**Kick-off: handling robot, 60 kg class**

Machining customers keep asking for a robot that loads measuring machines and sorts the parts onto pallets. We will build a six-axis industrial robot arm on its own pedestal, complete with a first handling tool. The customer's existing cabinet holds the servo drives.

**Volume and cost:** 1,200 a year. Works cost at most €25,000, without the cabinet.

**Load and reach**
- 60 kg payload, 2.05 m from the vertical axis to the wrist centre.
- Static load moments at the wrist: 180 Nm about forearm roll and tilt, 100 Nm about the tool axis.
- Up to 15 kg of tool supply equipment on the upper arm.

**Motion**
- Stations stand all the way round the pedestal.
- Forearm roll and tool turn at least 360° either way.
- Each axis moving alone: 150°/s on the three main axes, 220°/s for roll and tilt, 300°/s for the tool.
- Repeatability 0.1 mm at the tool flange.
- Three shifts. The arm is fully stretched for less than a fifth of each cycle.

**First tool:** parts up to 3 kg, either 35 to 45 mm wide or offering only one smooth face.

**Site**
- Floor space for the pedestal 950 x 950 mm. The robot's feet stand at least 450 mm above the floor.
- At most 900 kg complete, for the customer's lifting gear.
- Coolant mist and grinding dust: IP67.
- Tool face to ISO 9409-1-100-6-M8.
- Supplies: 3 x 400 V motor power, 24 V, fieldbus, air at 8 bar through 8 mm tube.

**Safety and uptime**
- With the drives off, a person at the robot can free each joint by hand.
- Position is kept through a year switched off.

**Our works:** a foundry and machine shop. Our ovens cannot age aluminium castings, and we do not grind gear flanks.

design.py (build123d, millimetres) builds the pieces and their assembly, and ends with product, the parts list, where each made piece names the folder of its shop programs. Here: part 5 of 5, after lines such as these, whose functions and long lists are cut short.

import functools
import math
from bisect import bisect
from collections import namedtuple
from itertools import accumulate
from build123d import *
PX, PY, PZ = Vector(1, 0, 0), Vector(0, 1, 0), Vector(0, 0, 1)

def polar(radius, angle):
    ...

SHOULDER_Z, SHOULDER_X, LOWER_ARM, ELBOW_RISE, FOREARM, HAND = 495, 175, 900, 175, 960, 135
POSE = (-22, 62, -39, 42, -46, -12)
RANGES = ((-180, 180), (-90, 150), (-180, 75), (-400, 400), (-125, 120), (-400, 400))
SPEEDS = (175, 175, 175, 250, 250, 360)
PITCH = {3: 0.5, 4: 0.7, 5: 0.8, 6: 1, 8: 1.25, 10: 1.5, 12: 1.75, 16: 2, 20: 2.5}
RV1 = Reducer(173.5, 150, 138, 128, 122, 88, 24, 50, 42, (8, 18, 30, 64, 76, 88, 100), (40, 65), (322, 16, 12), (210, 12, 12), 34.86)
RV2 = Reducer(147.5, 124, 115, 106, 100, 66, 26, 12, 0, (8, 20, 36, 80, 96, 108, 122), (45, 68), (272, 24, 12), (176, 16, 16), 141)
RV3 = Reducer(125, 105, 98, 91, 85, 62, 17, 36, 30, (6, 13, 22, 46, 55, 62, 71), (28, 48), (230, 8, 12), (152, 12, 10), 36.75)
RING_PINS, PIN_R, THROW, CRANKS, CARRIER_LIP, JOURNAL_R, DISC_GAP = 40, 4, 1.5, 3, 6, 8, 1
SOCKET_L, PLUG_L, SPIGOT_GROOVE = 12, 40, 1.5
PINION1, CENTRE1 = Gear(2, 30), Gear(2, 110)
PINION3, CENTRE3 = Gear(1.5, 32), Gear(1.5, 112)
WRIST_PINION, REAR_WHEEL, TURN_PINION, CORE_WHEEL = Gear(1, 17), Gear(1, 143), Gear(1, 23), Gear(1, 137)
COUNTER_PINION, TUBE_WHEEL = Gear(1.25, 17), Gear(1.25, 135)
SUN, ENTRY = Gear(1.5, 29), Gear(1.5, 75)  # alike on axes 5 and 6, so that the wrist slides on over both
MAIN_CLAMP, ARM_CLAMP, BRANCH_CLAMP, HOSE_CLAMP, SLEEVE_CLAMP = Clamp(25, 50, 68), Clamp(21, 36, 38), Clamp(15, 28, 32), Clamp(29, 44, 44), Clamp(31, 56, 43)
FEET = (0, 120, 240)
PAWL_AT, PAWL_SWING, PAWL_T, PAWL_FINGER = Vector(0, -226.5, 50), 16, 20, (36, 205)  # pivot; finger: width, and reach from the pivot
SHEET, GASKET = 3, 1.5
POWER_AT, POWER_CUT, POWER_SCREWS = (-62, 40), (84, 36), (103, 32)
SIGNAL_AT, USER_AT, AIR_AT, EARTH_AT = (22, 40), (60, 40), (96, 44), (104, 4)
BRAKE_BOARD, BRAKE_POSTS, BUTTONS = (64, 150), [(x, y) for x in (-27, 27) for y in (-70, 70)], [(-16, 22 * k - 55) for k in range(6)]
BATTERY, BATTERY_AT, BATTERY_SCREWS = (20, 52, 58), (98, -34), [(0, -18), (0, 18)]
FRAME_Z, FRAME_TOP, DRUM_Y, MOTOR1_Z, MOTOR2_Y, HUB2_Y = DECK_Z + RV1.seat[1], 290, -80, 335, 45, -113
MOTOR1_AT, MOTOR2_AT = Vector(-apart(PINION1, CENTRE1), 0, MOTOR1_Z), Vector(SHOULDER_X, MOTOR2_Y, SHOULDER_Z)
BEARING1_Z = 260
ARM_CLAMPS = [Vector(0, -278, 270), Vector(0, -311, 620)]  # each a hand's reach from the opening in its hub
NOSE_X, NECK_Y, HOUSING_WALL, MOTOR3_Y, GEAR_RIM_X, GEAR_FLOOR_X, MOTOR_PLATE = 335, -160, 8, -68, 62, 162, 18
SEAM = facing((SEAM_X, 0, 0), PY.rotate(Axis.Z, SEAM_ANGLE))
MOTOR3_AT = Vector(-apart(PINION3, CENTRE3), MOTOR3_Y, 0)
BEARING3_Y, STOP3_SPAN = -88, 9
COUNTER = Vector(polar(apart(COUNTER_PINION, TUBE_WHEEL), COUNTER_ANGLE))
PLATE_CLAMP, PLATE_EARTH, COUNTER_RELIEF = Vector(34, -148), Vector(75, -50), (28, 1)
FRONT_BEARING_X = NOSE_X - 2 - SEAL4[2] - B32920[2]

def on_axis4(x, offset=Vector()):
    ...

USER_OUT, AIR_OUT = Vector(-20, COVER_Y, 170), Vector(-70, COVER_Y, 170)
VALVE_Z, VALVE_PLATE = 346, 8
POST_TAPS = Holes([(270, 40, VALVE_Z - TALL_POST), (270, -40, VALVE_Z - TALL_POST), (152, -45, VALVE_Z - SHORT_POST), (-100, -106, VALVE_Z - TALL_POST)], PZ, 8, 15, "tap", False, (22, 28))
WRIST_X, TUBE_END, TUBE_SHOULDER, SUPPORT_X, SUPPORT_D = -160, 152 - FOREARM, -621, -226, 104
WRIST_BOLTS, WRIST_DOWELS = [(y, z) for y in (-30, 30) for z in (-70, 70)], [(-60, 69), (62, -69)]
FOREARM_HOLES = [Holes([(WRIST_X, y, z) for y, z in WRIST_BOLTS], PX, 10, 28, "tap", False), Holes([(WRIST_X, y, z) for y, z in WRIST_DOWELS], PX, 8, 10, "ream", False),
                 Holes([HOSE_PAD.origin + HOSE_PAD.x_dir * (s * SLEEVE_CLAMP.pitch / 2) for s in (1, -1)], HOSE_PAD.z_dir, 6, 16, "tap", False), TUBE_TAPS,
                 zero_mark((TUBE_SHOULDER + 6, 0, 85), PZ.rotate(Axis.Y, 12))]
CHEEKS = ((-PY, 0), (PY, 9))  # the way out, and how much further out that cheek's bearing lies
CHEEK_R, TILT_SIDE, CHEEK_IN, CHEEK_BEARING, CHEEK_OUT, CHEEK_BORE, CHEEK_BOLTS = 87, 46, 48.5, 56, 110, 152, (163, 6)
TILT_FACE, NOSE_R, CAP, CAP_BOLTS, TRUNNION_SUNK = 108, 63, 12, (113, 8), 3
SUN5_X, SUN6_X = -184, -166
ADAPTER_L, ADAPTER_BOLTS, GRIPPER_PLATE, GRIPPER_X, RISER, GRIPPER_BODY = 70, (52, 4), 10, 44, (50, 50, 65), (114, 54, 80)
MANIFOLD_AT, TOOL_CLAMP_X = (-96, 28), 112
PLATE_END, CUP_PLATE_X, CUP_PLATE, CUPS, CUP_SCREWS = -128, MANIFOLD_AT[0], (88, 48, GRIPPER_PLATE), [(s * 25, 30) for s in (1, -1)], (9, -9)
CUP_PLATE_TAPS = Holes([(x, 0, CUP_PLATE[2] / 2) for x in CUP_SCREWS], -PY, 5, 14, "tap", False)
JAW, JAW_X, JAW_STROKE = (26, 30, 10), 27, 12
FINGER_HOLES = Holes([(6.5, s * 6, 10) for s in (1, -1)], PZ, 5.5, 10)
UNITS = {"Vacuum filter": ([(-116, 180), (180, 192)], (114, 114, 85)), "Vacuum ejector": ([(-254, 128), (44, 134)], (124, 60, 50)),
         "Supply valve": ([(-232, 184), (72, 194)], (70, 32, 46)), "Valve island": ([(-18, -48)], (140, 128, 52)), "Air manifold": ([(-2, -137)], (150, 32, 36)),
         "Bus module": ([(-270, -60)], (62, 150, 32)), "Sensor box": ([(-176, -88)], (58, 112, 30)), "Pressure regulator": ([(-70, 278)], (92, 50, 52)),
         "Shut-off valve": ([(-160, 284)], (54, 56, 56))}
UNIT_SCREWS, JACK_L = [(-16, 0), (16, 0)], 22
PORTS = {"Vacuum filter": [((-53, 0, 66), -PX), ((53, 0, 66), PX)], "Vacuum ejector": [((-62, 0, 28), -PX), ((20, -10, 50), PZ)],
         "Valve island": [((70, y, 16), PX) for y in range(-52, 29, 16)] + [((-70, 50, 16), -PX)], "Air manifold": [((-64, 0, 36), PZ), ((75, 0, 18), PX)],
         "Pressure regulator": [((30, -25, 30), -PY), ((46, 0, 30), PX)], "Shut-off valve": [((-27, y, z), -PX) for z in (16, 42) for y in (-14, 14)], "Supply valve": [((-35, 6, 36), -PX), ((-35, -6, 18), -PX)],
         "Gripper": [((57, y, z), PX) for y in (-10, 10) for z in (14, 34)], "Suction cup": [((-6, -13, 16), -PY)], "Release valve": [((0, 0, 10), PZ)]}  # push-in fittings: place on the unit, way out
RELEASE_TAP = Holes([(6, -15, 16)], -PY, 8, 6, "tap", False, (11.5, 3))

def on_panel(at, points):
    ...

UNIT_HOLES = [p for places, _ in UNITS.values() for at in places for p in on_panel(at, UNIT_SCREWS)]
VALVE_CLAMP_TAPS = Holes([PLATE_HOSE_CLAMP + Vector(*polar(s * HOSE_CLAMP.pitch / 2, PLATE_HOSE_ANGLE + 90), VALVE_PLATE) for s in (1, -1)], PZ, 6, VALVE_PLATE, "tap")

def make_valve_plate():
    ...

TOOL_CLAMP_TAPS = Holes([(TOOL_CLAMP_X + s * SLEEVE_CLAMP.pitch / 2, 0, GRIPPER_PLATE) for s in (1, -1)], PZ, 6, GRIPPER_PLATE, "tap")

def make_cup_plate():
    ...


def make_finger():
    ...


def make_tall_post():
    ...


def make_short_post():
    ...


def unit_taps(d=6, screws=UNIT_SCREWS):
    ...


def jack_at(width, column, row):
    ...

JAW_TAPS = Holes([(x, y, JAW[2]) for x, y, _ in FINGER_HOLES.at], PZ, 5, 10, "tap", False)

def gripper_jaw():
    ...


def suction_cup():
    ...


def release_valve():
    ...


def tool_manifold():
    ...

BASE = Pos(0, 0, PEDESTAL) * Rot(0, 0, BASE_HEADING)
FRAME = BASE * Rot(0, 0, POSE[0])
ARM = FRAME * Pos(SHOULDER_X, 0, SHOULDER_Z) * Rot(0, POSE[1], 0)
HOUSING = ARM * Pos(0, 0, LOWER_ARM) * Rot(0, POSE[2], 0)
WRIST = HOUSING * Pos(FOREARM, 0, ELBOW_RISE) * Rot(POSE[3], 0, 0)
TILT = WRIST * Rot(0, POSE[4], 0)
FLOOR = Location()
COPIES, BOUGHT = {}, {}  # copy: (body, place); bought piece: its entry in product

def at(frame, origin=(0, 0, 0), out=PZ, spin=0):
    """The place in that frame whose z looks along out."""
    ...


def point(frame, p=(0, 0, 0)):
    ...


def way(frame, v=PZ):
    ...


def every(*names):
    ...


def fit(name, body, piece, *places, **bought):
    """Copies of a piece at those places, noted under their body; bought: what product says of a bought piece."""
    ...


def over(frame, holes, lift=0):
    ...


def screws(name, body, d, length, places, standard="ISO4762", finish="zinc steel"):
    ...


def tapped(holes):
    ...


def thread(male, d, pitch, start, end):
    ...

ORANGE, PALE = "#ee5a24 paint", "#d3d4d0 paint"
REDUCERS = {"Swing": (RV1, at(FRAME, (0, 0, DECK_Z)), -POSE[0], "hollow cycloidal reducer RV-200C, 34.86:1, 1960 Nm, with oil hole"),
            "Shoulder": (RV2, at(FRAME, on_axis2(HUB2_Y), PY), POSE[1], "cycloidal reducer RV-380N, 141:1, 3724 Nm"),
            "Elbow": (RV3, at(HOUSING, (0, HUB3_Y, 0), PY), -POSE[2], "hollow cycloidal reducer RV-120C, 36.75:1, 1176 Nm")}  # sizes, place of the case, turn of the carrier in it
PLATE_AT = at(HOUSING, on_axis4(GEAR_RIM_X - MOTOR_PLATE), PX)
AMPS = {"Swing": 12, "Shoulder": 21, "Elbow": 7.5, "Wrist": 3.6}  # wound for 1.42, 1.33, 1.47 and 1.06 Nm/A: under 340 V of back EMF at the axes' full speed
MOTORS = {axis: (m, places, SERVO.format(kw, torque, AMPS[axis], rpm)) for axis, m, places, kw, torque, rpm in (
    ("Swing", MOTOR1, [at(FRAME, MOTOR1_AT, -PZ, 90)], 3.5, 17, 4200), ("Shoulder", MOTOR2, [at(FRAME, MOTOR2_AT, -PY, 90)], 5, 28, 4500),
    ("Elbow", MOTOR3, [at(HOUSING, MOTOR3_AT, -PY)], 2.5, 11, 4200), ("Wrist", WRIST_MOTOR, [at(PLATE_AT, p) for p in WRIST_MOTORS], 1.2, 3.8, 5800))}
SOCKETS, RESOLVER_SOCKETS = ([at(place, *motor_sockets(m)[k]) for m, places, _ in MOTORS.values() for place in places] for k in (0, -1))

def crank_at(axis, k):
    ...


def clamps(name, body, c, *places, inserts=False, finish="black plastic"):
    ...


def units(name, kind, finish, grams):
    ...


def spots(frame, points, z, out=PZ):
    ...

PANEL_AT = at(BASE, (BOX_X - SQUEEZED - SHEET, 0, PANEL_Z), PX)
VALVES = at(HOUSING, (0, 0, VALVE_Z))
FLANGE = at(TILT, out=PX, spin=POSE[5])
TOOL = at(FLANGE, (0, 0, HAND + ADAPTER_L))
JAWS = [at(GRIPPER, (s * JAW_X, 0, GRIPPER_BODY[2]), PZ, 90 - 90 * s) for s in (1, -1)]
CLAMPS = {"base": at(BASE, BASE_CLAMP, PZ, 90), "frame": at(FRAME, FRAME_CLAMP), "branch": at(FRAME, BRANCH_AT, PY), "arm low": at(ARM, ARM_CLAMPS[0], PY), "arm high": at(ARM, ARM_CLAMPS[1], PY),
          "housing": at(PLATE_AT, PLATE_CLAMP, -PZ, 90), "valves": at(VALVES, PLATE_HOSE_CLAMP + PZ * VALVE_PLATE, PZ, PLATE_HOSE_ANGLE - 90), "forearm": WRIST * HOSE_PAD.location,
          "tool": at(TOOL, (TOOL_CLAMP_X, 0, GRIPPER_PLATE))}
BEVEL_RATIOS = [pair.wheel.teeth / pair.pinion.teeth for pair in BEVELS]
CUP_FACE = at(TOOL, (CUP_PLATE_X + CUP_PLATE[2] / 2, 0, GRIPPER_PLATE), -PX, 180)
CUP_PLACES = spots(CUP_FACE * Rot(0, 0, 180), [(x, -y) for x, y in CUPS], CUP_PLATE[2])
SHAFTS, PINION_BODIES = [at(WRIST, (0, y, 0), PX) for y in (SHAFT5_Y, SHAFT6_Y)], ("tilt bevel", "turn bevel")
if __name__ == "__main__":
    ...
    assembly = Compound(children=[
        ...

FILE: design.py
        *[c for k in (0, 1) for c in fit("Gripper jaw", f"jaw {k + 1}", gripper_jaw(), JAWS[k], bought=BOUGHT["Gripper"]["bought"], finish="steel", grams=160, threads=tapped(JAW_TAPS))],  # Gripper jaw
        *[c for k in (0, 1) for c in fit("Finger", f"jaw {k + 1}", make_finger(), at(JAWS[k], PZ * JAW[2]))],  # Finger
        *[c for k in (0, 1) for c in screws("Finger screw", f"jaw {k + 1}", 5, 16, over(JAWS[k], JAW_TAPS, FINGER_HOLES.depth))],  # Finger screw
        *fit("Suction cup", "flange", suction_cup(), *CUP_PLACES, bought="bellows suction cup 42 mm on its holder", finish="light grey plastic", grams=90, threads=tapped(unit_taps(8, [(0, 0)])) + tapped(RELEASE_TAP)),  # Suction cup
        *fit("Release valve", "flange", release_valve(), *(over(cup, RELEASE_TAP)[0] for cup in CUP_PLACES), bought="spring check valve M8 with push-in 8 mm, opens toward the thread at 1.5 bar", finish="nickel", grams=12, threads=thread(True, 8, PITCH[8], 0, -5)),  # Release valve
        *screws("Suction cup screw", "flange", 8, 20, spots(CUP_FACE, CUPS, 0, -PZ)),  # Suction cup screw
        *fit("Cup plate", "flange", make_cup_plate(), CUP_FACE),  # Cup plate
        *screws("Cup plate screw", "flange", 5, 20, over(CUP_FACE, CUP_PLATE_TAPS, GRIPPER_PLATE)),  # Cup plate screw
        *fit("Tool junction", "flange", tool_manifold(), at(TOOL, MANIFOLD_AT, -PZ), bought="sensor junction block, 4 x M8", finish="brass", grams=110, threads=tapped(unit_taps(8))),  # Tool junction
        *screws("Junction screw", "flange", 8, 20, spots(TOOL, on_panel(MANIFOLD_AT, UNIT_SCREWS), GRIPPER_PLATE)),  # Junction screw
        *clamps("Tool hose clamp", "flange", SLEEVE_CLAMP, CLAMPS["tool"]),  # Tool hose clamp
        *screws("Tool clamp screw", "flange", 6, 65, over(TOOL, TOOL_CLAMP_TAPS, SLEEVE_CLAMP.height)),  # Tool clamp screw
        *clamps("Forearm hose clamp", "forearm", SLEEVE_CLAMP, CLAMPS["forearm"], finish=ORANGE),  # Forearm hose clamp
        *screws("Forearm clamp screw", "forearm", 6, 70, over(WRIST, FOREARM_HOLES[2], SLEEVE_CLAMP.height)),  # Forearm clamp screw

        *fit("Tall post", "housing", make_tall_post(), *(over(HOUSING, POST_TAPS)[k] for k in (0, 1, 3))),  # Tall post
        *fit("Short post", "housing", make_short_post(), over(HOUSING, POST_TAPS)[2]),  # Short post
        *fit("Valve plate", "housing", make_valve_plate(), VALVES),  # Valve plate
        *screws("Tall post screw", "housing", 8, 90, spots(VALVES, [POST_TAPS.at[k] for k in (0, 1, 3)], VALVE_PLATE)),  # Tall post screw
        *screws("Short post screw", "housing", 8, 70, spots(VALVES, POST_TAPS.at[2:3], VALVE_PLATE)),  # Short post screw
        *units("Vacuum filter", "vacuum filter G 3/4 with lid catches", "#2c2e31 paint", 700),  # Vacuum filter
        *units("Vacuum ejector", "multi-stage vacuum ejector", "black plastic", 600),  # Vacuum ejector
        *units("Supply valve", "2/2 solenoid valve, 24 V 2 W", "white plastic", 120),  # Supply valve
        *units("Valve island", "valve island, five 5/2 valves, 24 V", "aluminium", 1300),  # Valve island
        *units("Air manifold", "air manifold with two throttles", "aluminium", 450),  # Air manifold
        *units("Bus module", "fieldbus module 24 V, 6 x M12", "#d8d2c0 plastic", 350),  # Bus module
        *units("Sensor box", "passive distributor box, 4 x M12", "#d8d2c0 plastic", 220),  # Sensor box
        *units("Pressure regulator", "pressure regulator with gauge", "aluminium", 500),  # Pressure regulator
        *units("Shut-off valve", "shut-off and exhaust valve", "black plastic", 300),  # Shut-off valve
        *screws("Unit screw", "housing", 6, 16, spots(VALVES, UNIT_HOLES, 0, -PZ), "ISO7380"),  # Unit screw
        *clamps("Plate hose clamp", "housing", HOSE_CLAMP, CLAMPS["valves"]),  # Plate hose clamp
        *screws("Plate clamp screw", "housing", 6, 50, over(VALVES, VALVE_CLAMP_TAPS, HOSE_CLAMP.height)),  # Plate clamp screw
    ])

    # ============================================================ made pieces
    IRON, CAST_ALU, BAR_ALU, SHEET_ALU = "ductile iron", "aluminium A356", "aluminium 6061-T6", "aluminium 5052-H32"
    MILD, GEAR_STEEL, ALLOY = "mild steel S235", "case-hardening steel 16MnCr5", "alloy steel 42CrMo4"
    MADE = [(MILD, PALE, ["Floor plate", "Pedestal foot", "Pedestal wall", "Pedestal top"]), (IRON, ORANGE, ["Base", "Frame", "Lower arm", "Tilt housing"]),
            (CAST_ALU, ORANGE, ["Arm housing", "Housing cover", "Forearm", "Wrist fork"]), (MILD, ORANGE, ["Base cover", "Elbow cover", "Shoulder stop", "Elbow stop"]),
            (MILD, "zinc steel", ["Connector plate"]), ("structural steel S355", "zinc steel", ["Bearing retainer", "Stop pawl"]),
            ("spring steel", "steel", ["Tube shim", "Cheek shim", "Bevel shim", "Crown shim", "Mitre shim"]),
            ("rubber NBR", "black rubber", ["Plate gasket", "Cover gasket", "Elbow gasket", "Gear case gasket"]), ("foam", "black rubber", ["Seam gasket"]), (SHEET_ALU, "black anodised aluminium", ["Button guard"]),
            ("FR4", "green", ["Measuring board", "Brake board"]), ("steel C45", "steel", ["Base sleeve", "Elbow sleeve", "Bearing spacer", "Pinion sleeve"]), ("steel C45", ORANGE, ["Nose cap"]),
            (BAR_ALU, "aluminium", ["Motor plate", "Shaft support", "Tall post", "Short post", "Finger"]), (BAR_ALU, ORANGE, ["Tilt cover", "Turn cover"]),
            (BAR_ALU, "black anodised aluminium", ["Tool adapter", "Gripper riser"]), (SHEET_ALU, ORANGE, ["Valve plate"]), (SHEET_ALU, "aluminium", ["Gripper plate", "Cup plate"]),
            (ALLOY, "steel", ["Outer shaft", "Inner shaft", "Drive trunnion", "Hollow trunnion", "Output shaft", "Seal ring", "End washer"]), (ALLOY, "blackened steel", ["Tool flange"]),
            (GEAR_STEEL, "steel", ["Swing pinion", "Elbow pinion", "Roll pinion", "Tilt pinion", "Turn pinion", "Rear wheel", "Core wheel", "Hollow wheel", "Countershaft", "Tube wheel",
                                   "Tilt sun", "Turn sun", "Tilt wheel", "Turn wheel", "Cross shaft"])]

    # ============================================================ joints and gearing
    def hinge(name, on, moves, place, **more):
        return {"name": name, "type": "hinge", "on": on, "moves": moves, "at": point(place), "axis": way(place), **more}

    def couple(follows, drive, ratio, follower, driver, **more):
        return {"follows": follows, "drive": drive, "ratio": ratio, "between": [every(follower)[0], every(driver)[0]], **more}

    LINKS = ["base", "frame", "lower arm", "housing", "forearm", "tilt", "flange"]
    AXES = [at(FRAME, (0, 0, FRAME_Z - 20)), at(ARM, PY * DRUM_Y, PY), at(HOUSING, PY * NECK_Y, PY), at(HOUSING, on_axis4(FRONT_BEARING_X), PX), at(WRIST, out=PY), at(TILT, PX * TILT_FACE, PX)]
    # Just past their ranges axis 1 meets its pawl and axes 2 and 3 their dampers; the wrist ends at the controller's limits
    joints = [hinge(f"axis {k + 1}", LINKS[k], LINKS[k + 1], AXES[k], range=[end - POSE[k] for end in RANGES[k]]) for k in range(6)]
    joints += [hinge(body, on, body, place) for body, on, place in (
        ("swing input", "frame", at(FRAME, (0, 0, BEARING1_Z))), ("swing rotor", "frame", at(FRAME, MOTOR1_AT)), ("shoulder rotor", "frame", at(FRAME, MOTOR2_AT, PY)),
        ("elbow input", "housing", at(HOUSING, PY * BEARING3_Y, PY)), ("elbow rotor", "housing", at(HOUSING, MOTOR3_AT, PY)),
        ("countershaft", "housing", at(HOUSING, on_axis4(GEAR_RIM_X, COUNTER), PX)), *((f"{name} rotor", "housing", place) for name, place in zip(("roll", "tilt", "turn"), MOTORS["Wrist"][1])),
        ("tilt shaft", "forearm", at(WRIST, PX * SUPPORT_X, PX)), ("turn shaft", "forearm", at(WRIST, PX * SUN5_X, PX)),
        ("tilt bevel", "forearm", at(SHAFTS[0], PZ * WRIST_X)), ("turn bevel", "forearm", at(SHAFTS[1], PZ * WRIST_X)), ("cross shaft", "forearm", at(WRIST, PY * CHEEK_OUT, PY)))]
    joints += [{**hinge(f"jaw {k + 1}", "flange", f"jaw {k + 1}", at(JAWS[k], out=PX), range=[0, JAW_STROKE]), "type": "slide"} for k in (0, 1)]
    joints.append(hinge("pawl", "base", "pawl", at(BASE, PAWL_AT, PY), range=[0, 2 * PAWL_SWING]))
    FIRST_STAGE = REAR_WHEEL.teeth / WRIST_PINION.teeth
    # The wrist is coupled: motors 5 and 6 also turn when axis 4 turns, and motor 6 when axis 5 tilts. A couple takes one driver, so these terms are left out
    couples = [couple("swing input", "axis 1", -RV1.ratio, "Swing centre gear", "Swing reducer carrier", unit=True),
               couple("swing rotor", "swing input", -CENTRE1.teeth / PINION1.teeth, "Swing pinion", "Swing centre gear"),
               couple("shoulder rotor", "axis 2", RV2.ratio, "Shoulder input gear", "Shoulder reducer carrier", unit=True),
               couple("elbow input", "axis 3", -RV3.ratio, "Elbow centre gear", "Elbow reducer carrier", unit=True),
               couple("elbow rotor", "elbow input", -CENTRE3.teeth / PINION3.teeth, "Elbow pinion", "Elbow centre gear"),
               couple("countershaft", "axis 4", -TUBE_WHEEL.teeth / COUNTER_PINION.teeth, "Countershaft", "Tube wheel"),
               couple("roll rotor", "countershaft", -FIRST_STAGE, "Roll pinion", "Rear wheel"),
               couple("tilt bevel", "axis 5", -BEVEL_RATIOS[0], "Tilt bevel pinion", "Tilt crown wheel"),
               couple("tilt shaft", "tilt bevel", -ENTRY.teeth / SUN.teeth, "Tilt sun", "Tilt wheel"),
               couple("tilt rotor", "tilt shaft", -FIRST_STAGE, "Tilt pinion", "Hollow wheel"),
               couple("cross shaft", "axis 6", -1, "Mitre gear-1", "Mitre gear-2"),
               couple("turn bevel", "cross shaft", BEVEL_RATIOS[1], "Bevel pinion", "Turn crown wheel"),
               couple("turn shaft", "turn bevel", -ENTRY.teeth / SUN.teeth, "Turn sun", "Turn wheel"),
               couple("turn rotor", "turn shaft", -CORE_WHEEL.teeth / TURN_PINION.teeth, "Turn pinion", "Core wheel")]
    for axis, joint, gear, carrier in (("Swing", "swing input", "centre", "base"), ("Shoulder", "shoulder rotor", "input", "lower arm"), ("Elbow", "elbow input", "centre", "lower arm")):
        for k in range(CRANKS):
            name = f"{axis.lower()} crank {k + 1}"
            joints.append(hinge(name, carrier, name, at(crank_at(axis, k), PZ * REDUCERS[axis][0].levels[3])))
            couples.append(couple(name, joint, -RING_PINS / REDUCERS[axis][0].ratio, f"{axis} reducer crank-{k + 1}", f"{axis} {gear} gear", unit=True))
        for k in range(2):  # a disc rides on all three cranks and only orbits; it is hung on the first
            name, crank = f"{axis.lower()} disc {k + 1}", f"{axis.lower()} crank 1"
            joints.append(hinge(name, crank, name, at(crank_at(axis, 0), (THROW * (1 - 2 * k), 0, REDUCERS[axis][0].levels[2 + k]))))
            couples.append(couple(name, crank, -1, f"{axis} reducer disc-{k + 1}", f"{axis} reducer crank-1", unit=True))
    # rated and peak torque at the joint: the motor's through the gearing, or the reducer's rating if that is lower
    # motor 5 gives 310 Nm through 87:1, as it also holds the load on axis 6, which the mitre gears pass to the hand
    DRIVES = [("Swing", 1, 1800, 4900, None), ("Shoulder", 1, 3350, 9300, None), ("Elbow", 1, 1176, 2940, None),
              ("Wrist", 1, 235, 700, None), ("Wrist", 2, 210, 600, "axis 4"), ("Wrist", 3, 150, 300, "axis 5")]  # motor 6 turns with axis 4 as well
    drives = [{"joint": f"axis {k + 1}", "by": [f"{axis} motor stator-{n}", f"{axis} motor rotor-{n}"], "rated": rated, "peak": peak, "speed": SPEEDS[k], "brake": True, **({"with": other} if other else {})}
              for k, (axis, n, rated, peak, other) in enumerate(DRIVES)]
    drives += [{"joint": f"jaw {k}", "by": ["Gripper-1", f"Gripper jaw-{k}"], "rated": 300, "peak": 300, "speed": 100} for k in (1, 2)]

    # ============================================================ joins
    # each bearing with the seats that its rings are pressed into; an outer ring without one slides
    BEARING_SEATS = [("Swing gear", "Swing centre gear", "Frame"), ("Elbow gear", "Elbow centre gear", "Arm housing"), ("Counter rear", "Countershaft", "Motor plate"),
                     ("Counter front", "Countershaft", "Arm housing"), ("Tube rear", "Forearm", "Arm housing"), ("Tube front", "Forearm", "Arm housing"),
                     ("Shaft rear", "Outer shaft"), ("Shaft front", "Outer shaft", "Shaft support"), ("Core rear", "Inner shaft", "Hollow wheel"),
                     ("Core front", "Inner shaft", "Tilt sun"), ("Tilt head", "Tilt bevel pinion", "Pinion sleeve-1"), ("Tilt tail", "Tilt bevel pinion", "Pinion sleeve-1"),
                     ("Turn head", "Bevel pinion", "Pinion sleeve-2"), ("Turn tail", "Bevel pinion", "Pinion sleeve-2"), ("Right cheek", "Drive trunnion", "Wrist fork"),
                     ("Left cheek", "Hollow trunnion", "Wrist fork"), ("Cross shaft", "Cross shaft", "Turn cover"), ("Flange", "Output shaft", "Tilt housing"), ("Mitre", "Output shaft")]
    PRESSED = [*((f"{name} bearing {side}", seat) for name, *seats in BEARING_SEATS for side, seat in zip(("inner", "outer"), seats)),
               ("Guide pin", "Pedestal top"), ("Base sleeve", "Base"), ("Board post", "Connector plate"), ("Brake post", "Base cover"), ("Base sleeve seal", "Frame"),
               ("Swing pinion", "Swing motor rotor"), ("Shoulder input gear", "Shoulder motor rotor"), ("Elbow pinion", "Elbow motor rotor"), ("Elbow sleeve", "Lower arm"),
               ("Elbow sleeve seal", "Arm housing"), ("Motor plate dowel", "Arm housing"), ("Roll pinion", "Wrist motor rotor-1"), ("Tilt pinion", "Wrist motor rotor-2"),
               ("Turn pinion", "Wrist motor rotor-3"), ("Rear wheel", "Countershaft"), ("Core wheel", "Inner shaft"), ("Hollow wheel", "Outer shaft"), ("Tilt sun", "Outer shaft"),
               ("Turn sun", "Inner shaft"), ("Tube seal", "Arm housing"), ("Shaft support", "Forearm"), ("Wrist dowel", "Forearm"), ("Tilt wheel", "Tilt bevel pinion"),
               ("Turn wheel", "Bevel pinion"), ("Trunnion seal", "Wrist fork"), ("Needle bearing", "Hollow trunnion"), ("Turn crown wheel", "Cross shaft"),
               ("Mitre gear-1", "Cross shaft"), ("Mitre gear-2", "Output shaft"), ("Flange seal", "Nose cap"), ("Tool dowel", "Tool flange"),
               ("Shoulder stop dowel", "Frame"), ("Elbow stop dowel", "Lower arm"), ("Seal ring", "Forearm"), ("Shaft seal-1", "Tube wheel"), ("Shaft seal-2", "Shaft support"),
               ("Core seal", "Outer shaft"), ("Pinion sleeve", "Wrist fork"), ("Trunnion dowel", "Tilt housing"), ("Crown wheel dowel", "Tilt crown wheel"),
               ("Motor plate diamond pin", "Arm housing"), ("Wrist diamond pin", "Forearm"), ("Counter cap", "Arm housing")]
    # Pinions go chilled into their motors on the bench, wheels warm onto their shafts, and board posts are clinched; seals, plain dowels and posts are drawn as fitted, without the oversize they are sold with
    # The drive shafts' wheels go on at 150 C under a press; for the rear ones an anvil backs the inner shaft's front end, and a forked one between the two suns backs the outer shaft.
    # Screws in the drive train are class 12.9 in iron and steel; in aluminium they are class 8.8 and tightened as such (M8 22, M10 45, M12 77 Nm).
    # All screws get thread locker. The faces under the tube wheel, the trunnions and the tool flange get flange sealant, which is not drawn
    joins = [[copy, every(seat)[0], "press"] for name, seat in PRESSED for copy in every(name)]
    joins += [[wall, plate, "weld"] for wall in every("Pedestal wall") for plate in every("Pedestal foot", "Pedestal top")]  # MAG fillets
    joins += [[f"Pedestal wall-{k + 1}", f"Pedestal wall-{(k + 1) % 4 + 1}", "weld"] for k in range(4)]
    joins += [[button, "Brake board-1", "solder"] for button in every("Brake button")]

    # ============================================================ order of assembly
    def put(names, frame=None, side=PZ, travel=60, path=None):
        """One step; names are parted by commas, and @ marks a group."""
        copies = [c for name in names.split(", ") for c in ([name] if name[0] == "@" else every(name) or every(f"{name} inner", f"{name} outer"))]
        if path:
            return [{"put": copies, "path": [way(frame, move) for move in path]}]
        return [{"put": copies, "from": way(frame, side), "travel": travel} if frame else {"put": copies}]

    def drive_in(*names, travel=None):
        """Screws, plugs and washers, each along its own axis."""
        steps = {}
        for copy in every(*names):
            name, side = copy.rpartition("-")[0], way(COPIES[copy][1])
            kind = BOUGHT.get(name, {}).get("bought", "")
            length = float(kind.rpartition("x")[2]) + 2 if kind.startswith("ISO") and "x" in kind else 20
            steps.setdefault((name, *(round(c, 3) for c in side)), {"put": [], "from": side, "travel": travel or length})["put"].append(copy)
        return list(steps.values())

    def group(name, *steps):
        return [{"group": name, "steps": sum(steps, [])}]

    def parts(axis, unit, n=None):
        kinds = ("case", "stator", "brake", "resolver", "rotor") if unit == "motor" else ("case", "carrier", "bearing", "seal", "crank", "disc")
        return ", ".join(f"{axis} {unit} {kind}" + (f"-{n}" if n else "") for kind in kinds)

    def motor_group(name, axis, pinion, n=1):
        place = MOTORS[axis][1][n - 1]
        return group(name, put(parts(axis, "motor", n)), put(f"{axis} motor O-ring-{n}", place, PZ, 30), put(pinion, place, PZ, 45))

    order = sum([
        put("Floor plate"), drive_in("Floor anchor", travel=30),
        group("pedestal", put("Pedestal foot"), *(put(wall, COPIES[wall][1]) for wall in every("Pedestal wall")), put("Pedestal top", FLOOR)),
        put("@pedestal", FLOOR), drive_in("Pedestal washer", "Pedestal bolt", "Guide pin"),
        group("swing reducer", put(parts("Swing", "reducer") + ", Swing centre gear"), put("Swing reducer O-ring", FRAME, PZ, 90), put("Swing gear bearing", FRAME, PZ, 20)),
        group("pawl", put("Stop pawl"), drive_in("Pawl buffer"), drive_in("Pawl buffer screw", travel=40)),
        group("foot", put("Base"), put("Base sleeve", BASE, PZ, 90), put("Base sleeve O-ring", BASE, PZ, 160),
              put("Oil port O-ring", BASE, PZ, 70), drive_in("Base oil plug"), put("@pawl", BASE, PZ, 150), drive_in("Pawl bolt", travel=75)),
        group("stand", put("Frame"), put("Base sleeve seal", FRAME, -PZ, 110), put("@swing reducer", FRAME, -PZ, 100), drive_in("Swing case screw"),
              put("@foot", FRAME, -PZ, 180), drive_in("Swing carrier screw", "Frame oil plug")),
        put("@stand", FLOOR), *(put(f"{name}-{2 * k + 1}, {name}-{2 * k + 2}", BASE, path=[PZ * 60, Vector(polar(400, a))]) for name in ("Foot washer", "Foot bolt") for k, a in enumerate(FEET)),
        group("shoulder reducer", put(parts("Shoulder", "reducer")), put("Shoulder reducer O-ring", FRAME, PY, 110)),
        *(group(f"{name.lower()} stop", put(f"{name} stop"), drive_in(f"{name} damper"), drive_in(f"{name} damper screw", travel=50)) for name in ("Shoulder", "Elbow")),
        put("@shoulder reducer", FRAME, -PY, 160), drive_in("Shoulder case screw", "Shoulder stop dowel"), put("@shoulder stop", FRAME, -PY, 30), drive_in("Shoulder stop screw"),
        motor_group("swing motor", "Swing", "Swing pinion"), put("@swing motor", FRAME, PZ, 110), drive_in("Swing motor screw"),
        motor_group("shoulder motor", "Shoulder", "Shoulder input gear"), put("@shoulder motor", FRAME, PY, 80), drive_in("Shoulder motor screw", "Motor plug"),
        group("lower arm", put("Lower arm"), drive_in("Elbow stop dowel"), put("@elbow stop", ARM, PY, 30), drive_in("Elbow stop screw"), put("Elbow sleeve", ARM, PY, 60), put("Elbow sleeve O-ring", ARM, PY, 115)),
        put("@lower arm", ARM, -PY, 60), drive_in("Shoulder carrier screw"),

        group("elbow reducer", put(parts("Elbow", "reducer") + ", Elbow centre gear"), put("Elbow reducer O-ring", HOUSING, PY, 60), put("Elbow gear bearing", HOUSING, PY, 20)),
        group("drive shafts", put("Outer shaft"), put("Core seal-1", WRIST, -PX, 20), put("Core seal-2", WRIST, PX, 20), put("Inner shaft", WRIST, PX, 700),
              put("Shaft front bearing", WRIST, PX, 70), put("Bearing retainer-3", WRIST, PX, 70), put("Tilt sun", WRIST, PX, 60), put("Core front bearing", WRIST, PX, 30), put("Turn sun", WRIST, PX, 30)),
        group("tube", put("Forearm"), put("Seal ring", WRIST, -PX, 200), put("Shaft support", WRIST, PX, 90), put("Shaft seal-2", WRIST, PX, 90)),
        group("tube wheel", put("Tube wheel"), put("Shaft seal-1", WRIST, PX, 30)), group("countershaft", put("Countershaft"), put("Rear wheel", HOUSING, -PX, 40), put("Counter rear bearing", HOUSING, -PX, 20)),
        motor_group("elbow motor", "Elbow", "Elbow pinion"), motor_group("roll motor", "Wrist", "Roll pinion", 1), motor_group("tilt motor", "Wrist", "Tilt pinion", 2), motor_group("turn motor", "Wrist", "Turn pinion", 3),
        group("upper arm", put("Arm housing"), put("Tube front bearing", HOUSING, PX, 50), put("Tube seal", HOUSING, PX, 20), put("Tube rear bearing", HOUSING, -PX, 480),
              put("Counter front bearing", HOUSING, -PX, 480), put("@tube", HOUSING, PX, 200), put("Tube shim", HOUSING, -PX, 480), put("@tube wheel", HOUSING, -PX, 480), drive_in("Tube wheel screw"),
              put("@drive shafts", WRIST, PX, 740), drive_in("Support screw", travel=70), put("Shaft rear bearing", HOUSING, -PX, 480), put("Hollow wheel", HOUSING, -PX, 480),
              put("Core rear bearing", HOUSING, -PX, 480), put("Core wheel", HOUSING, -PX, 480), put("@countershaft", HOUSING, -PX, 480),
              put("Counter cap", HOUSING, path=[PX * 15, PY * 200]), drive_in("Motor plate dowel", "Motor plate diamond pin"),
              put("Gear case gasket", HOUSING, path=[PX * -30, PY * 300]), put("Motor plate", HOUSING, path=[PX * -30, PY * 300]),
              drive_in("Motor plate screw"), put("Elbow sleeve seal", HOUSING, -PY, 110), put("@elbow reducer", HOUSING, -PY, 100), drive_in("Elbow case screw"),
              put("Housing clamp", HOUSING, path=[PX * -10, PY * 250]), drive_in("Housing clamp screw", "Arm earth screw"), *(put(f"@{name} motor", HOUSING, path=[PX * -78, PY * 300]) for name in ("turn", "tilt", "roll")),
              drive_in("Wrist motor screw", travel=340), put("@elbow motor", HOUSING, PY, 250), drive_in("Elbow motor washer", "Elbow motor screw", "Housing oil plug", "Blanking plug", "Wrist dowel", "Wrist diamond pin")),
        put("@upper arm", HOUSING, PY, 140), drive_in("Elbow carrier screw"),

        # the cheeks' taper roller bearings come apart: each cone is pressed onto its trunnion on the bench, and each cup into the fork
        group("drive trunnion", put("Drive trunnion"), put("Cheek shim-1", WRIST, PY, 35), put("Right cheek bearing inner", WRIST, PY, 35)), group("cross shaft", put("Cross shaft"), drive_in("Mitre key-1", "Mitre key-2")),
        group("hollow trunnion", put("Hollow trunnion"), put("Cheek shim-2", WRIST, -PY, 35), put("Left cheek bearing inner", WRIST, -PY, 35),
              put("Needle bearing", WRIST, -PY, 25), put("@cross shaft", WRIST, -PY, 80), drive_in("Crown key")),

        *(group(f"{name.lower()} bevel", put(pinion), put(f"Bevel shim-{k}", WRIST, -PX, 130), put(f"{name} head bearing", WRIST, -PX, 130), put(f"Bearing spacer-{k}", WRIST, -PX, 120),
                put(f"Pinion sleeve-{k}", WRIST, -PX, 130), put(f"{name} tail bearing", WRIST, -PX, 65)) for k, name, pinion in ((1, "Tilt", "Tilt bevel pinion"), (2, "Turn", "Bevel pinion"))),
        group("output", put("Output shaft"), put("Mitre bearing", TILT, -PX, 50), put("Mitre shim-1", TILT, -PX, 30), drive_in("Mitre key-3", "Mitre key-4"), put("Mitre gear-2", TILT, -PX, 30), put("Flange bearing", TILT, PX, 20)),
        group("nose cap", put("Nose cap"), put("Flange seal", TILT, PX, 15)), group("hand", put("Tilt housing"), drive_in("Hand oil plug")),
        *(group(f"{name.lower()} cover", put(f"{name} cover"), put(f"Cheek O-ring-{k + 1}", WRIST, -CHEEKS[k][0], 12)) for k, name in enumerate(("Tilt", "Turn"))),
        group("wrist", put("Wrist fork"), put("Trunnion seal-1", WRIST, -PY), put("Trunnion seal-2", WRIST, PY), put("Right cheek bearing outer", WRIST, -PY), put("Left cheek bearing outer", WRIST, PY),
              put("@tilt bevel", WRIST, -PX, 120), put("@turn bevel", WRIST, -PX, 120), put("Bearing retainer-1, Bearing retainer-2", WRIST, -PX, 30), drive_in("Retainer screw"),
              put("Tilt wheel, Turn wheel", WRIST, -PX, 50), drive_in("Pinion nut"), put("@hand", TILT, PX, 200), drive_in("Trunnion dowel", travel=80),
              put("@drive trunnion", WRIST, -PY, 80), put("Tilt crown wheel", WRIST, -PY, 30), drive_in("Crown wheel dowel", travel=30),
              put("@hollow trunnion", WRIST, PY, 105), drive_in("Crown wheel screw", "Trunnion screw"), put("Crown shim", WRIST, PY, 30), put("Thrust bearing", WRIST, PY, 30),
              put("Mitre shim-2", TILT, path=[PY * -41, PX * 160]), put("Mitre gear-1", TILT, path=[PY * -33, PX * 160]), put("End washer", TILT, path=[PY * -15, PX * 160]), drive_in("Draw screw", travel=170),
              put("Turn crown wheel", WRIST, PY, 40), put("Bevel shim-3", WRIST, PY, 20), put("Cross shaft bearing", WRIST, PY, 20), put("@tilt cover", WRIST, -PY, 30), put("@turn cover", WRIST, PY, 30), drive_in("Cheek screw"),
              put("@output", TILT, PX, 100), put("Nose O-ring", TILT, PX, 20), put("@nose cap", TILT, PX, 20), drive_in("Nose cap screw"), put("Tool flange", TILT, PX, 30), drive_in("Flange screw", "Wrist oil plug", "Fork plug"),
              put("Wrist O-ring", WRIST, -PX, 60)),
        put("@wrist", WRIST, PX, 60), *(put(f"Wrist {name}-{k + 1}", WRIST, path=[PX * 80, PZ * 2 * z]) for name in ("washer", "screw") for k, (_, z) in enumerate(WRIST_BOLTS)),

        # the clamps are shut round the harness, go in with it, and are screwed down once it lies
        put("Base clamp", BASE, path=[PX * -60, PZ * 20, PX * -180]), put("Frame clamp", FRAME, path=[PZ * 10, PX * -300]), put("Branch clamp", FRAME, PY, 300),
        put("Arm clamp-1", ARM, path=[PY * 70, PZ * -ARM_CLAMPS[0].Z, PY * -120]), put("Arm clamp-2", ARM, path=[PY * 45, PZ * (LOWER_ARM - ARM_CLAMPS[1].Z), PY * -120]),
        drive_in("Base clamp screw", "Frame clamp screw", "Branch clamp screw", "Arm clamp seal", "Arm clamp screw"),

        group("connector plate", put("Connector plate"), put("Board post", PANEL_AT, -PZ, 20), drive_in("Power socket", "Power socket screw", "Power socket nut", "Base socket", "Base socket nut", "Air inlet", "Air inlet nut", "Earth screw", "Earth nut"),
              put("Measuring board", PANEL_AT, PZ, 20), drive_in("Board screw", "Battery", "Battery screw")),
        put("Plate gasket", BASE, -PX, 20), put("@connector plate", BASE, -PX, 60), drive_in("Connector plate screw"),
        *(group(f"button {k}", put(f"Brake button-{k}"), put(f"Button O-ring-{k}", BASE, PZ, 12)) for k in range(1, len(BUTTONS) + 1)),
        # the buttons are tightened in the cover before the board is soldered to them
        group("base cover", put("Base cover"), put("Brake post", BASE, PZ, 20), *(put(f"@button {k + 1}", BASE, -PZ, 20) for k in range(len(BUTTONS))),
              drive_in("Button nut", "Button guard", "Guard screw", "Guard seal", "Guard nut"), put("Brake board", BASE, -PZ, 20), drive_in("Brake board screw")),
        put("Cover gasket", BASE, path=[PZ * 3, PX * -200]), put("@base cover", BASE, path=[PZ * 35, PX * -200]), drive_in("Base cover screw"),
        put("Elbow gasket", ARM, -PY, 20), put("Elbow cover", ARM, -PY, 30), drive_in("Elbow cover screw"),
        group("housing cover", put("Housing cover"), drive_in("User socket", "User socket nut", "Air outlet", "Air outlet nut")),
        put("Seam gasket", HOUSING, SEAM.z_dir, 280), drive_in("Seam washer"), put("@housing cover", HOUSING, SEAM.z_dir, 280), drive_in("Housing cover screw"),

        drive_in("Tall post", "Short post", travel=30),
        group("valves", put("Valve plate"), *(put(name, VALVES, PZ, 20) for name in UNITS), put("Plate hose clamp", VALVES, PZ, 20), drive_in("Unit screw", "Plate clamp screw")),
        put("@valves", VALVES, PZ, 30), drive_in("Tall post screw", "Short post screw"), put("Forearm hose clamp", WRIST, PZ, 20), drive_in("Forearm clamp screw", "Tool dowel"),
        put("Tool adapter", FLANGE, PZ, 20), drive_in("Adapter screw"),
        put("Gripper plate", TOOL, PZ, 20), drive_in("Gripper plate screw"), put("Tool junction", TOOL, -PZ, 20), drive_in("Junction screw"),
        group("cups", put("Cup plate"), drive_in("Suction cup", "Suction cup screw", "Release valve")), put("@cups", TOOL, PZ, 30), drive_in("Cup plate screw"),
        put("Tool hose clamp", TOOL, PZ, 20), drive_in("Tool clamp screw"), put("Gripper riser", TOOL, PZ, 20), put("Gripper, Gripper jaw", TOOL, PZ, 20), put("Riser screw", TOOL, path=[PZ * -92, PX * 200]),
        put("Finger", TOOL, PZ, 20), drive_in("Finger screw"),
    ], [])

    # ============================================================ wiring
    # Drives, contactors and the two-channel stop circuit are in the controller's cabinet; its floor cables end at the connector plate.
    # Motor power  3 x 400 V from six drives, 12 / 21 / 7.5 / 3.6 / 3.6 / 3.6 A rms  power socket -> three phases, twisted together, and an earth wire to each motor
    # Earth        power socket -> stud on the connector plate, and -> stud in the arm housing; the motors' bare flanges bond the castings that carry them
    # Brakes       24 V 3 A, BRK switched with the contactors, +24V for the buttons   power socket -> brake board -> a pair to each brake; off = braked
    # Measuring    24 V 0.15 A and RS-485; 3.6 V 0.3 mA battery for the turn count    signal socket -> measuring board -> a screened pair to each resolver winding and thermistor
    # User         24 V 2 A and fieldbus; air at 8 bar                                 user socket, air inlet -> housing cover -> valve plate -> gripper
    # Air          shut-off valve -> two supply valves -> ejectors, which draw through the filters from the cups; shut-off valve -> manifold -> regulator -> valve island -> gripper,
    #              and -> check valves, which open at 1.5 bar -> cups, to let go
    # The cabinet fuses each of these rails.
    # Twist: only the stretch on an axis takes it: 180 degrees on 0.37 m to motors 1 and 2 and on 0.27 m to the arm, 141 degrees on 0.25 m at axis 3.
    # So no thick cable crosses these axes, but loose torsion wires and screened pairs, none over 2.6 across (690 degrees a metre) but those of motor 2 (3.1; 580).
    def end(copy, frame, p, out, by, **more):
        return {"on": every(copy)[0], "by": by, "at": point(frame, p), "out": way(frame, out), **more}

    def grip(copy, clamp):
        place = COPIES[every(copy)[0]][1]
        return {"by": every(copy)[0], "at": point(place, PZ * (clamp.height / 2)), "along": way(place, PY)}

    def breakout(frame, p, along):
        return {"at": point(frame, p), "along": way(frame, Vector(along).normalized())}

    def via(frame, *points):
        return [point(frame, p) for p in points]

    def port(copy, k):
        p, out = PORTS[copy.rpartition("-")[0]][k]
        return end(copy, COPIES[copy][1], Vector(p) + out * 12, out, "fitting")

    def tube(start, stop, d=8):
        return {"kind": f"blue PU hose {d}x{d - 2}", "d": d, "colour": "blue", "from": start, "to": stop}

    def cores(nets, amps):
        colours = ("white", "brown", "green", "yellow", "grey", "pink", "blue", "red", "black")
        return [[net, str(k + 1), str(k + 1), colours[k], amps] for k, net in enumerate(nets.split())]

    MOTOR_WIRES = ((2.5, AMPS["Swing"]), (4, AMPS["Shoulder"]), (1, AMPS["Elbow"]), *[(0.5, AMPS["Wrist"])] * 3)  # mm2, amps
    AXIS_NUMBERS, USER_CORES = range(1, 7), cores("U24V U0V", 2) + cores("U24V U0V BUS_A BUS_B", 0.1)[2:]
    ARM_MOTORS = list(enumerate(every("Elbow motor case", "Wrist motor case"), 3))

    def motor_wires(n):
        mm2, amps = MOTOR_WIRES[n - 1]
        nets = ((f"U{n}", "brown", amps), (f"V{n}", "black", amps), (f"W{n}", "grey", amps), ("PE", "green-yellow", 0))
        insert = "power" if n > 2 else "heavy"
        return [[net, f"{insert}.{4 * n + k - 3}", f"m{n}.{k + 1}", f"{mm2} mm2 flex PTFE 600 V {colour}", load] for k, (net, colour, load) in enumerate(nets)]

    def power_insert(first, last):
        """Some of the power socket's pins, which stand in columns of four."""
        pins = {str(k + 1): Vector(POWER_AT[0] + 9 * (k // 4) - 31.5, POWER_AT[1] + 8 * (k % 4) - 12, 10) for k in range(first - 1, last)}
        return end("Power socket", PANEL_AT, sum(pins.values(), Vector()) / len(pins), PZ, "ferrule", pins={k: point(PANEL_AT, p) for k, p in pins.items()})

    def pair(start, stop, inside):
        return {"kind": f"{len(inside)}x0.14 screened twisted-pair robot cable, thin-walled ETFE", "d": 2.6, "from": start, "to": stop, "cores": inside}

    def resolver_pairs(n):
        """Four pairs; their screens are spliced to the drain wire of the last, which earths them at the board."""
        plug, first = (f"m{n}", 6) if n < 3 else (f"s{n}", 0)
        nets = f"EXC{(n + 2) // 3} GND SINP{n} SINN{n} COSP{n} COSN{n} PTC{n} GND SCREEN"
        nine = [[net, a, str(first + int(b)), *rest] for net, a, b, *rest in cores(nets, 0.02)]
        return [pair(f"r{n}", plug, inside) for inside in (nine[:2], nine[2:4], nine[4:6], nine[6:])]

    robot_harness = {
        "name": "Robot", "after": "Arm clamp-2",
        "ends": {"heavy": power_insert(1, 8), "power": power_insert(9, 25), "bond": power_insert(28, 28), "24 V": power_insert(29, 31),
                 "earth": end("Earth screw", PANEL_AT, (*EARTH_AT, SHEET), PY, "ring M5", row=way(PANEL_AT)),
                 "arm earth": end("Arm earth screw", PLATE_AT, PLATE_EARTH, -PY, "ring M5", row=way(PLATE_AT, -PZ)),
                 "supply": {"board": "Brake board-1", "ref": "J1", "keyed": "numbered sleeves"}, "brakes": {"board": "Brake board-1", "ref": "J2"},
                 **{f"r{n}": {"board": "Measuring board-1", "ref": f"J{n + 1}", "keyed": "numbered sleeves"} for n in AXIS_NUMBERS},
                 "user": end("Base socket-2", PANEL_AT, (*USER_AT, 14), PZ, "solder"), "air": end("Air inlet", PANEL_AT, (*AIR_AT, 18), PZ, "fitting"),
                 **{f"m{n}": end(f"{axis} motor case", SOCKETS[n - 1], PZ * PLUG_L, PZ, "M23 15", drawn=f"Motor plug-{n}", amps=30, mm2=4, fitted_in_place=True, keyed="coded inserts")
                    for n, axis in ((1, "Swing"), (2, "Shoulder"))},
                 **{f"m{n}": end(case, SOCKETS[n - 1], (0, 0, 0), PZ, "M12 power 6", keyed="numbered sleeves") for n, case in ARM_MOTORS},
                 **{f"s{n}": end(case, RESOLVER_SOCKETS[n - 1], (0, 0, 0), PZ, "M12 12", keyed="numbered sleeves") for n, case in ARM_MOTORS},
                 "user out": end("User socket", HOUSING, USER_OUT - PY * 14, -PY, "M12 4"), "air out": end("Air outlet", HOUSING, AIR_OUT - PY * 18, -PY, "fitting")},
        "holds": {"base": grip("Base clamp", MAIN_CLAMP), "branch": grip("Branch clamp", BRANCH_CLAMP), "frame": grip("Frame clamp", ARM_CLAMP),
                  "low": grip("Arm clamp-1", ARM_CLAMP), "high": grip("Arm clamp-2", ARM_CLAMP), "housing": grip("Housing clamp", ARM_CLAMP),
                  "fan": breakout(HOUSING, (-120, 70, 140), -PX)},
        "runs": [*({"via": [insert, 260, "base"], "cover": "ties"} for insert in ("heavy", "power")), ["bond", 220, *via(PANEL_AT, (-10, 56, 65), (95, 25, 55)), "earth"], ["24 V", 170, "supply"],
                 ["brakes", 185, *via(BASE, (-240, 4, 75)), "base"], ["user", 260, "base"], ["air", 270, "base"],
                 *({"via": [f"r{n}", 225, "base"], "cover": "ties"} for n in AXIS_NUMBERS),
                 {"via": ["base", 490, *via(BASE, (-60, 0, 50)), *via(FRAME, (-16, -8, 110), (-18, 0, 260)), "branch"], "cover": "orange sleeve"},
                 {"via": ["branch", 370, *via(FRAME, (-20, 50, 490), (-30, 100, 475), (-55, 125, 415), (-105, 110, 385), (-138, 84, 425)), "m1"], "cover": "orange sleeve"},
                 {"via": ["branch", 360, *via(FRAME, (-12, 50, 495), (-8, 110, 485), (-10, 190, 425), (20, 255, 395)), "m2"], "cover": "orange sleeve"},
                 {"via": ["base", 755, *via(BASE, (-50, 0, 46)), *via(FRAME, (10, 6, 110), (10, 10, 260), (12, -35, 320)), "frame"], "cover": "sleeve"},
                 {"via": ["frame", 805, *via(FRAME, (25, -270, 320), (90, -365, 390), (165, -330, 480)), *via(ARM, (0, -225, 30), (0, -215, 130)), "low"], "cover": "sleeve"},
                 {"via": ["low", 355, "high"], "cover": "braid"},
                 {"via": ["high", 610, *via(ARM, (0, -290, 760), (0, -270, 870)), *via(HOUSING, (0, -190, 0), (0, -70, 0)), "housing"], "cover": "braid"},
                 {"via": ["housing", 270, *via(HOUSING, (20, 100, 55), (-30, 95, 125)), "fan"], "cover": "ties"}, ["housing", 115, "arm earth"],
                 *({"via": ["housing", length, *via(HOUSING, (15, 110, 60), (-40, 125, 135), (-110, 112, 165)), plug], "cover": "ties"} for plug, length in (("m3", 320), ("s3", 340))),
                 *({"via": ["fan", length + more, point(HOUSING, p), f"{plug}{n}"], "cover": "ties"} for plug, more in (("m", 0), ("s", 20))
                   for n, length, p in ((4, 175, (-215, 30, 145)), (5, 205, (-220, 56, 190)), (6, 240, (-225, 15, 190)))),
                 # service loops: the cover comes right off before these two are unplugged
                 ["housing", 500, *via(HOUSING, (20, 110, 0), (-5, 120, -55), (-25, 60, -45), (-25, 40, 40), (-20, 55, 130)), "user out"],
                 ["housing", 540, *via(HOUSING, (25, 120, 0), (5, 135, -55), (-15, 70, -55), (-15, 45, 40), (-50, 70, 150)), "air out"]],
        "wires": [["PE", "bond.28", "earth.1", "4 mm2 flex green-yellow"], ["PE", "power.25", "arm earth.1", "2.5 mm2 flex PTFE green-yellow"],
                  *(wire for n in AXIS_NUMBERS for wire in motor_wires(n)),
                  *([net, f"user.{a}", f"user out.{b}", f"0.34 mm2 flex {colour}", amps] for net, a, b, colour, amps in USER_CORES[:2]),
                  *([net, f"24 V.{29 + k}", f"supply.{k + 1}", f"0.75 mm2 flex {colour}", 3] for k, (net, colour) in enumerate((("+24V", "red"), ("BRK", "orange"), ("0V", "blue")))),
                  *(wire for n in AXIS_NUMBERS for wire in ([f"B{n}", f"brakes.{n}", f"m{n}.5", "0.34 mm2 flex red", 0.5], ["0V", f"brakes.{n + 6}", f"m{n}.6", "0.34 mm2 flex blue", 0.5]))],
        "cables": [*(cable for n in AXIS_NUMBERS for cable in resolver_pairs(n)), pair("user", "user out", USER_CORES[2:]), tube("air", "air out")]}
    plate_harnesses = [
        {"name": "Link", "after": "Battery screw-1", "ends": {"socket": end("Base socket-1", PANEL_AT, (*SIGNAL_AT, 14), PZ, "solder"), "board": {"board": "Measuring board-1", "ref": "J1"}},
         "runs": [{"via": ["socket", 115, *via(PANEL_AT, (42, 10, 55)), "board"], "cover": "twisted"}],
         "wires": [[net, f"socket.{a}", f"board.{b}", f"0.25 mm2 {colour}", amps] for net, a, b, colour, amps in cores("+24V GND A B", 0.15)]},
        {"name": "Battery lead", "after": "Battery screw-1", "ends": {"pack": end("Battery", PANEL_AT, (*BATTERY_AT, SHEET + BATTERY[2]), PZ, "lead"), "board": {"board": "Measuring board-1", "ref": "J8"}},
         "runs": [["pack", 90, *via(PANEL_AT, (76, -40, 75)), "board"]], "wires": [["BAT", "pack.1", "board.1", "AWG24 red", 0.0003], ["GND", "pack.2", "board.2", "AWG24 black", 0.0003]]}]

    def jack(name, column, row):
        """A moulded plug on top of the bus module or the sensor box."""
        _, width, height = UNITS[name][1]
        return end(name, COPIES[f"{name}-1"][1], (*jack_at(width, column, row), height + JACK_L), PZ, "mould")

    def lead(copy, p, out):
        return end(copy, COPIES[copy][1], p, out, "lead")

    def cord(start, stop):
        return {"kind": "4x0.34 PUR robot cable", "d": 5, "colour": "black", "from": start, "to": stop, "amps": 1}

    def jumper(name, kind, start, stop, length, *points):
        return {"name": name, "ends": {"a": start, "b": stop}, "runs": [{"via": ["a", length, *via(VALVES, *points), "b"]}], "cables": [kind]}

    THICK, THIN, CORD = tube("a", "b"), tube("a", "b", 6), cord("a", "b")
    jumpers = [
        jumper("Air supply", THICK, end("Air outlet", HOUSING, AIR_OUT + PY * 14, PY, "fitting"), port("Shut-off valve-1", 1), 430, (-95, 250, -165), (-200, 315, -85), (-265, 312, -15), (-245, 300, 22)),
        jumper("Valve feed 1", THICK, port("Shut-off valve-1", 0), port("Supply valve-1", 0), 290, (-300, 275, 35), (-360, 245, 50), (-340, 195, 46)),
        jumper("Valve feed 2", THICK, port("Shut-off valve-1", 2), port("Supply valve-2", 0), 620, (-300, 285, 65), (-360, 262, 105), (-290, 240, 125), (-140, 250, 110), (-30, 215, 60)),
        jumper("Ejector feed 1", THIN, port("Supply valve-1", 1), port("Vacuum ejector-1", 0), 190, (-350, 182, 28), (-385, 158, 32), (-362, 128, 36)),
        jumper("Ejector feed 2", THIN, port("Supply valve-2", 1), port("Vacuum ejector-2", 0), 130, (-25, 186, 26), (-52, 165, 28), (-50, 140, 34)),
        jumper("Manifold feed", THICK, port("Shut-off valve-1", 3), port("Air manifold-1", 0), 950, (-310, 298, 60), (-385, 235, 90), (-372, 90, 70), (-355, -70, 70), (-290, -160, 100), (-150, -150, 135), (-75, -138, 105)),
        jumper("Regulator feed", THIN, port("Air manifold-1", 1), port("Pressure regulator-1", 1), 600, (135, -120, 30), (120, -20, 75), (0, 100, 95), (5, 200, 100), (35, 262, 55)),
        jumper("Island feed", THIN, port("Pressure regulator-1", 0), port("Valve island-1", 6), 350, (-46, 200, 45), (-56, 150, 52), (-95, 95, 40), (-155, 45, 28), (-145, 5, 24)),
        *(jumper(f"Vacuum line {k + 1}", THIN, port(f"Vacuum ejector-{k + 1}", 1), port(f"Vacuum filter-{k + 1}", 0), 190, (x + 14, y - 2, 110), (x + 5, y + 35, 115), (x + 30, y + 54, 80))
          for k, (x, y) in enumerate(UNITS["Vacuum ejector"][0])),
        jumper("Bus cable", CORD, end("User socket", HOUSING, USER_OUT + PY * 22, PY, "M23 12"), jack("Bus module", -1, 2), 830, (-45, 300, -150), (-170, 300, -45), (-320, 190, -25), (-350, 70, 30), (-335, -10, 125), (-292, -62, 120)),
        jumper("Valve cable", CORD, jack("Bus module", 1, 2), lead("Valve island-1", (-70, 10, 13), -PX), 270, (-250, -62, 110), (-205, -35, 110), (-150, -36, 55), (-120, -38, 23)),
        jumper("Sensor trunk", CORD, jack("Bus module", 1, 0), jack("Sensor box", -1, 0), 180, (-252, -120, 105), (-223, -124, 125), (-194, -127, 105)),
        jumper("Solenoid lead 1", CORD, jack("Bus module", -1, 1), lead("Supply valve-1", (-22, -6, 46), PZ), 420, (-300, -85, 130), (-310, 20, 150), (-270, 155, 130)),
        jumper("Solenoid lead 2", CORD, jack("Bus module", 1, 1), lead("Supply valve-2", (-22, -6, 46), PZ), 570, (-240, -80, 135), (-160, 30, 90), (-40, 90, 75), (15, 150, 120), (45, 183, 100))]
    # open, close, purge and blow-off air for the gripper; vacuum and release air for each cup: both ports, and the free lengths and ways to the clamps
    TO_GRIPPER = [(250, (108, -65, 42), (155, -76, 75), (166, -24, 89)), (280, (108, -70, 45), (160, -80, 90), (170, -24, 109)),
                  (300, (110, -70, 40), (172, -76, 70), (180, -6, 89)), (330, (110, -75, 44), (178, -82, 90), (186, -6, 109))]
    TO_CUPS = [(405, (85, -62, 37), (10, -62, 80), (-55, -10, 147), (-110, 25, 127)), (385, (85, -68, 37), (10, -80, 75), (-55, -55, 137), (-110, -24, 122)),
               (395, (85, -64, 42), (10, -70, 80), (-55, -22, 135), (-110, 13, 115)), (380, (85, -70, 42), (10, -90, 70), (-55, -67, 125), (-110, -36, 110))]
    FROM_ISLAND = [(port("Valve island-1", k), (length,)) for k, length in enumerate((162, 162, 167, 173, 182, 192))]
    FROM_FILTERS = [(port("Vacuum filter-1", 1), (460, (-5, 130, 75), (40, 20, 70), (120, -85, 50))), (port("Vacuum filter-2", 1), (480, (290, 150, 60), (220, 0, 45), (130, -70, 42)))]
    AT_TOOL = [*((port("Gripper-1", k), run) for k, run in enumerate(TO_GRIPPER)), *((port(copy, 0), run) for copy, run in zip(every("Release valve", "Suction cup"), TO_CUPS))]
    ON_PLATE = [*FROM_ISLAND, *FROM_FILTERS]
    dress = {"name": "Tool hoses",
             "ends": {**{f"p{k}": fitting for k, (fitting, _) in enumerate(ON_PLATE, 1)}, **{f"t{k}": fitting for k, (fitting, _) in enumerate(AT_TOOL, 1)},
                      "box": jack("Sensor box", 1, 1), "junction": end("Tool junction", TOOL, (MANIFOLD_AT[0], MANIFOLD_AT[1] - 12, -17), -PY, "lead")},
             "holds": {"plate": grip("Plate hose clamp", HOSE_CLAMP), "forearm": grip("Forearm hose clamp", SLEEVE_CLAMP), "tool": grip("Tool hose clamp", SLEEVE_CLAMP)},
             "runs": [*([f"p{k}", length, *via(VALVES, *points), "plate"] for k, (_, (length, *points)) in enumerate(ON_PLATE, 1)),
                      ["box", 435, *via(VALVES, (-145, -98, 105), (-60, -80, 85), (60, -100, 60), (140, -100, 42)), "plate"],
                      {"via": ["plate", 950, *via(HOUSING, (275, -75, 400), (285, 40, 510), (370, 135, 580), (500, 120, 520), (595, 55, 350), (635, 5, 262)), "forearm"],
                       "cover": "ties"},
                      {"via": ["forearm", 1410, *via(HOUSING, (675, -205, 250), (805, -250, 260), (920, -180, 280), (990, -65, 300), (1030, 70, 305), (1045, 205, 335),
                                                     (1040, 240, 460), (1045, 130, 530), (1080, 10, 475)), "tool"], "cover": "shrink"},
                      *(["tool", length, *via(TOOL, *points), f"t{k}"] for k, (_, (length, *points)) in enumerate(AT_TOOL, 1)),
                      ["tool", 335, *via(TOOL, (88, -65, 28), (30, -80, -15), (-70, -50, -17)), "junction"]],
             "cables": [*(tube(f"p{k + 1}", f"t{k + 1}") for k in range(len(AT_TOOL))), cord("box", "junction")]}
    harnesses = [robot_harness, *plate_harnesses, *jumpers, dress]
    product = {
        "name": "Six-axis industrial robot, 60 kg at 2.05 m, on a pedestal",
        "yearly": 1200,
        "pieces": {**{name: {"folder": name.lower().replace(" ", "_"), "material": material, "finish": finish} for material, finish, names in MADE for name in names}, **BOUGHT},
        "bodies": {body: [copy for copy in COPIES if COPIES[copy][0] == body] for body in ["base", *(joint["moves"] for joint in joints)]},
        "joins": joins, "joints": joints, "couples": couples, "drives": drives,
        "stops": [{"joint": f"jaw {k}", "at": end, "between": [f"Gripper jaw-{k}", "Gripper-1"]} for k in (1, 2) for end in (0, JAW_STROKE)]
        + [{"joint": "pawl", "at": end, "between": [f"Pawl buffer-{k}", "Base-1"]} for k, end in ((2, 0), (1, 2 * PAWL_SWING))],
        "followers": [{"joint": "pawl", "between": ["Stop pawl-1", "Frame-1"], "pushed": True}],
        "tools": [{"on": "Tool flange-1", "at": point(FLANGE, PZ * HAND), "payload_kg": 60}],
        "order": order, "harnesses": harnesses,
        # All dowels of a stop carry its load: it is screwed on, the holes get their last cut through stop and casting, and the two are marked as a pair.
        # The holes are drawn and programmed at that size
        "tolerances": {"together": [["Frame", "Shoulder stop"], ["Lower arm", "Elbow stop"]]},
        "stands": False, "mounted": every("Floor plate", "Floor anchor"),
        "show": [{"move": {"jaw 1": JAW_STROKE, "jaw 2": JAW_STROKE, "axis 2": 4, "axis 3": -6}, "seconds": 0.7}, {"move": {"jaw 1": 0, "jaw 2": 0}, "seconds": 0.4},
                 {"move": {"axis 2": -60, "axis 3": 35, "axis 5": 90}, "seconds": 1.3}, {"move": {"axis 1": 150, "axis 4": -42}, "seconds": 1.6},
                 {"move": {"axis 2": -20, "axis 3": 43, "axis 6": 90}, "seconds": 0.9}, {"move": {"jaw 1": JAW_STROKE, "jaw 2": JAW_STROKE}, "seconds": 0.4},
                 {"move": {"axis 2": -60, "axis 3": 35, "axis 6": 0}, "seconds": 0.9}, {"move": {**{f"axis {k + 1}": 0 for k in range(5)}, "jaw 1": 0, "jaw 2": 0}, "seconds": 1.8}],
        "spec": {"grams": 802000, "volts": 400, "mates": [["Tool flange-1", "PCD 100"]],
                 "loads": [{"on": "Tool flange-1", "newtons": 590, "way": [0, 0, -1], "at": point(FLANGE, PZ * HAND)}]},
    }
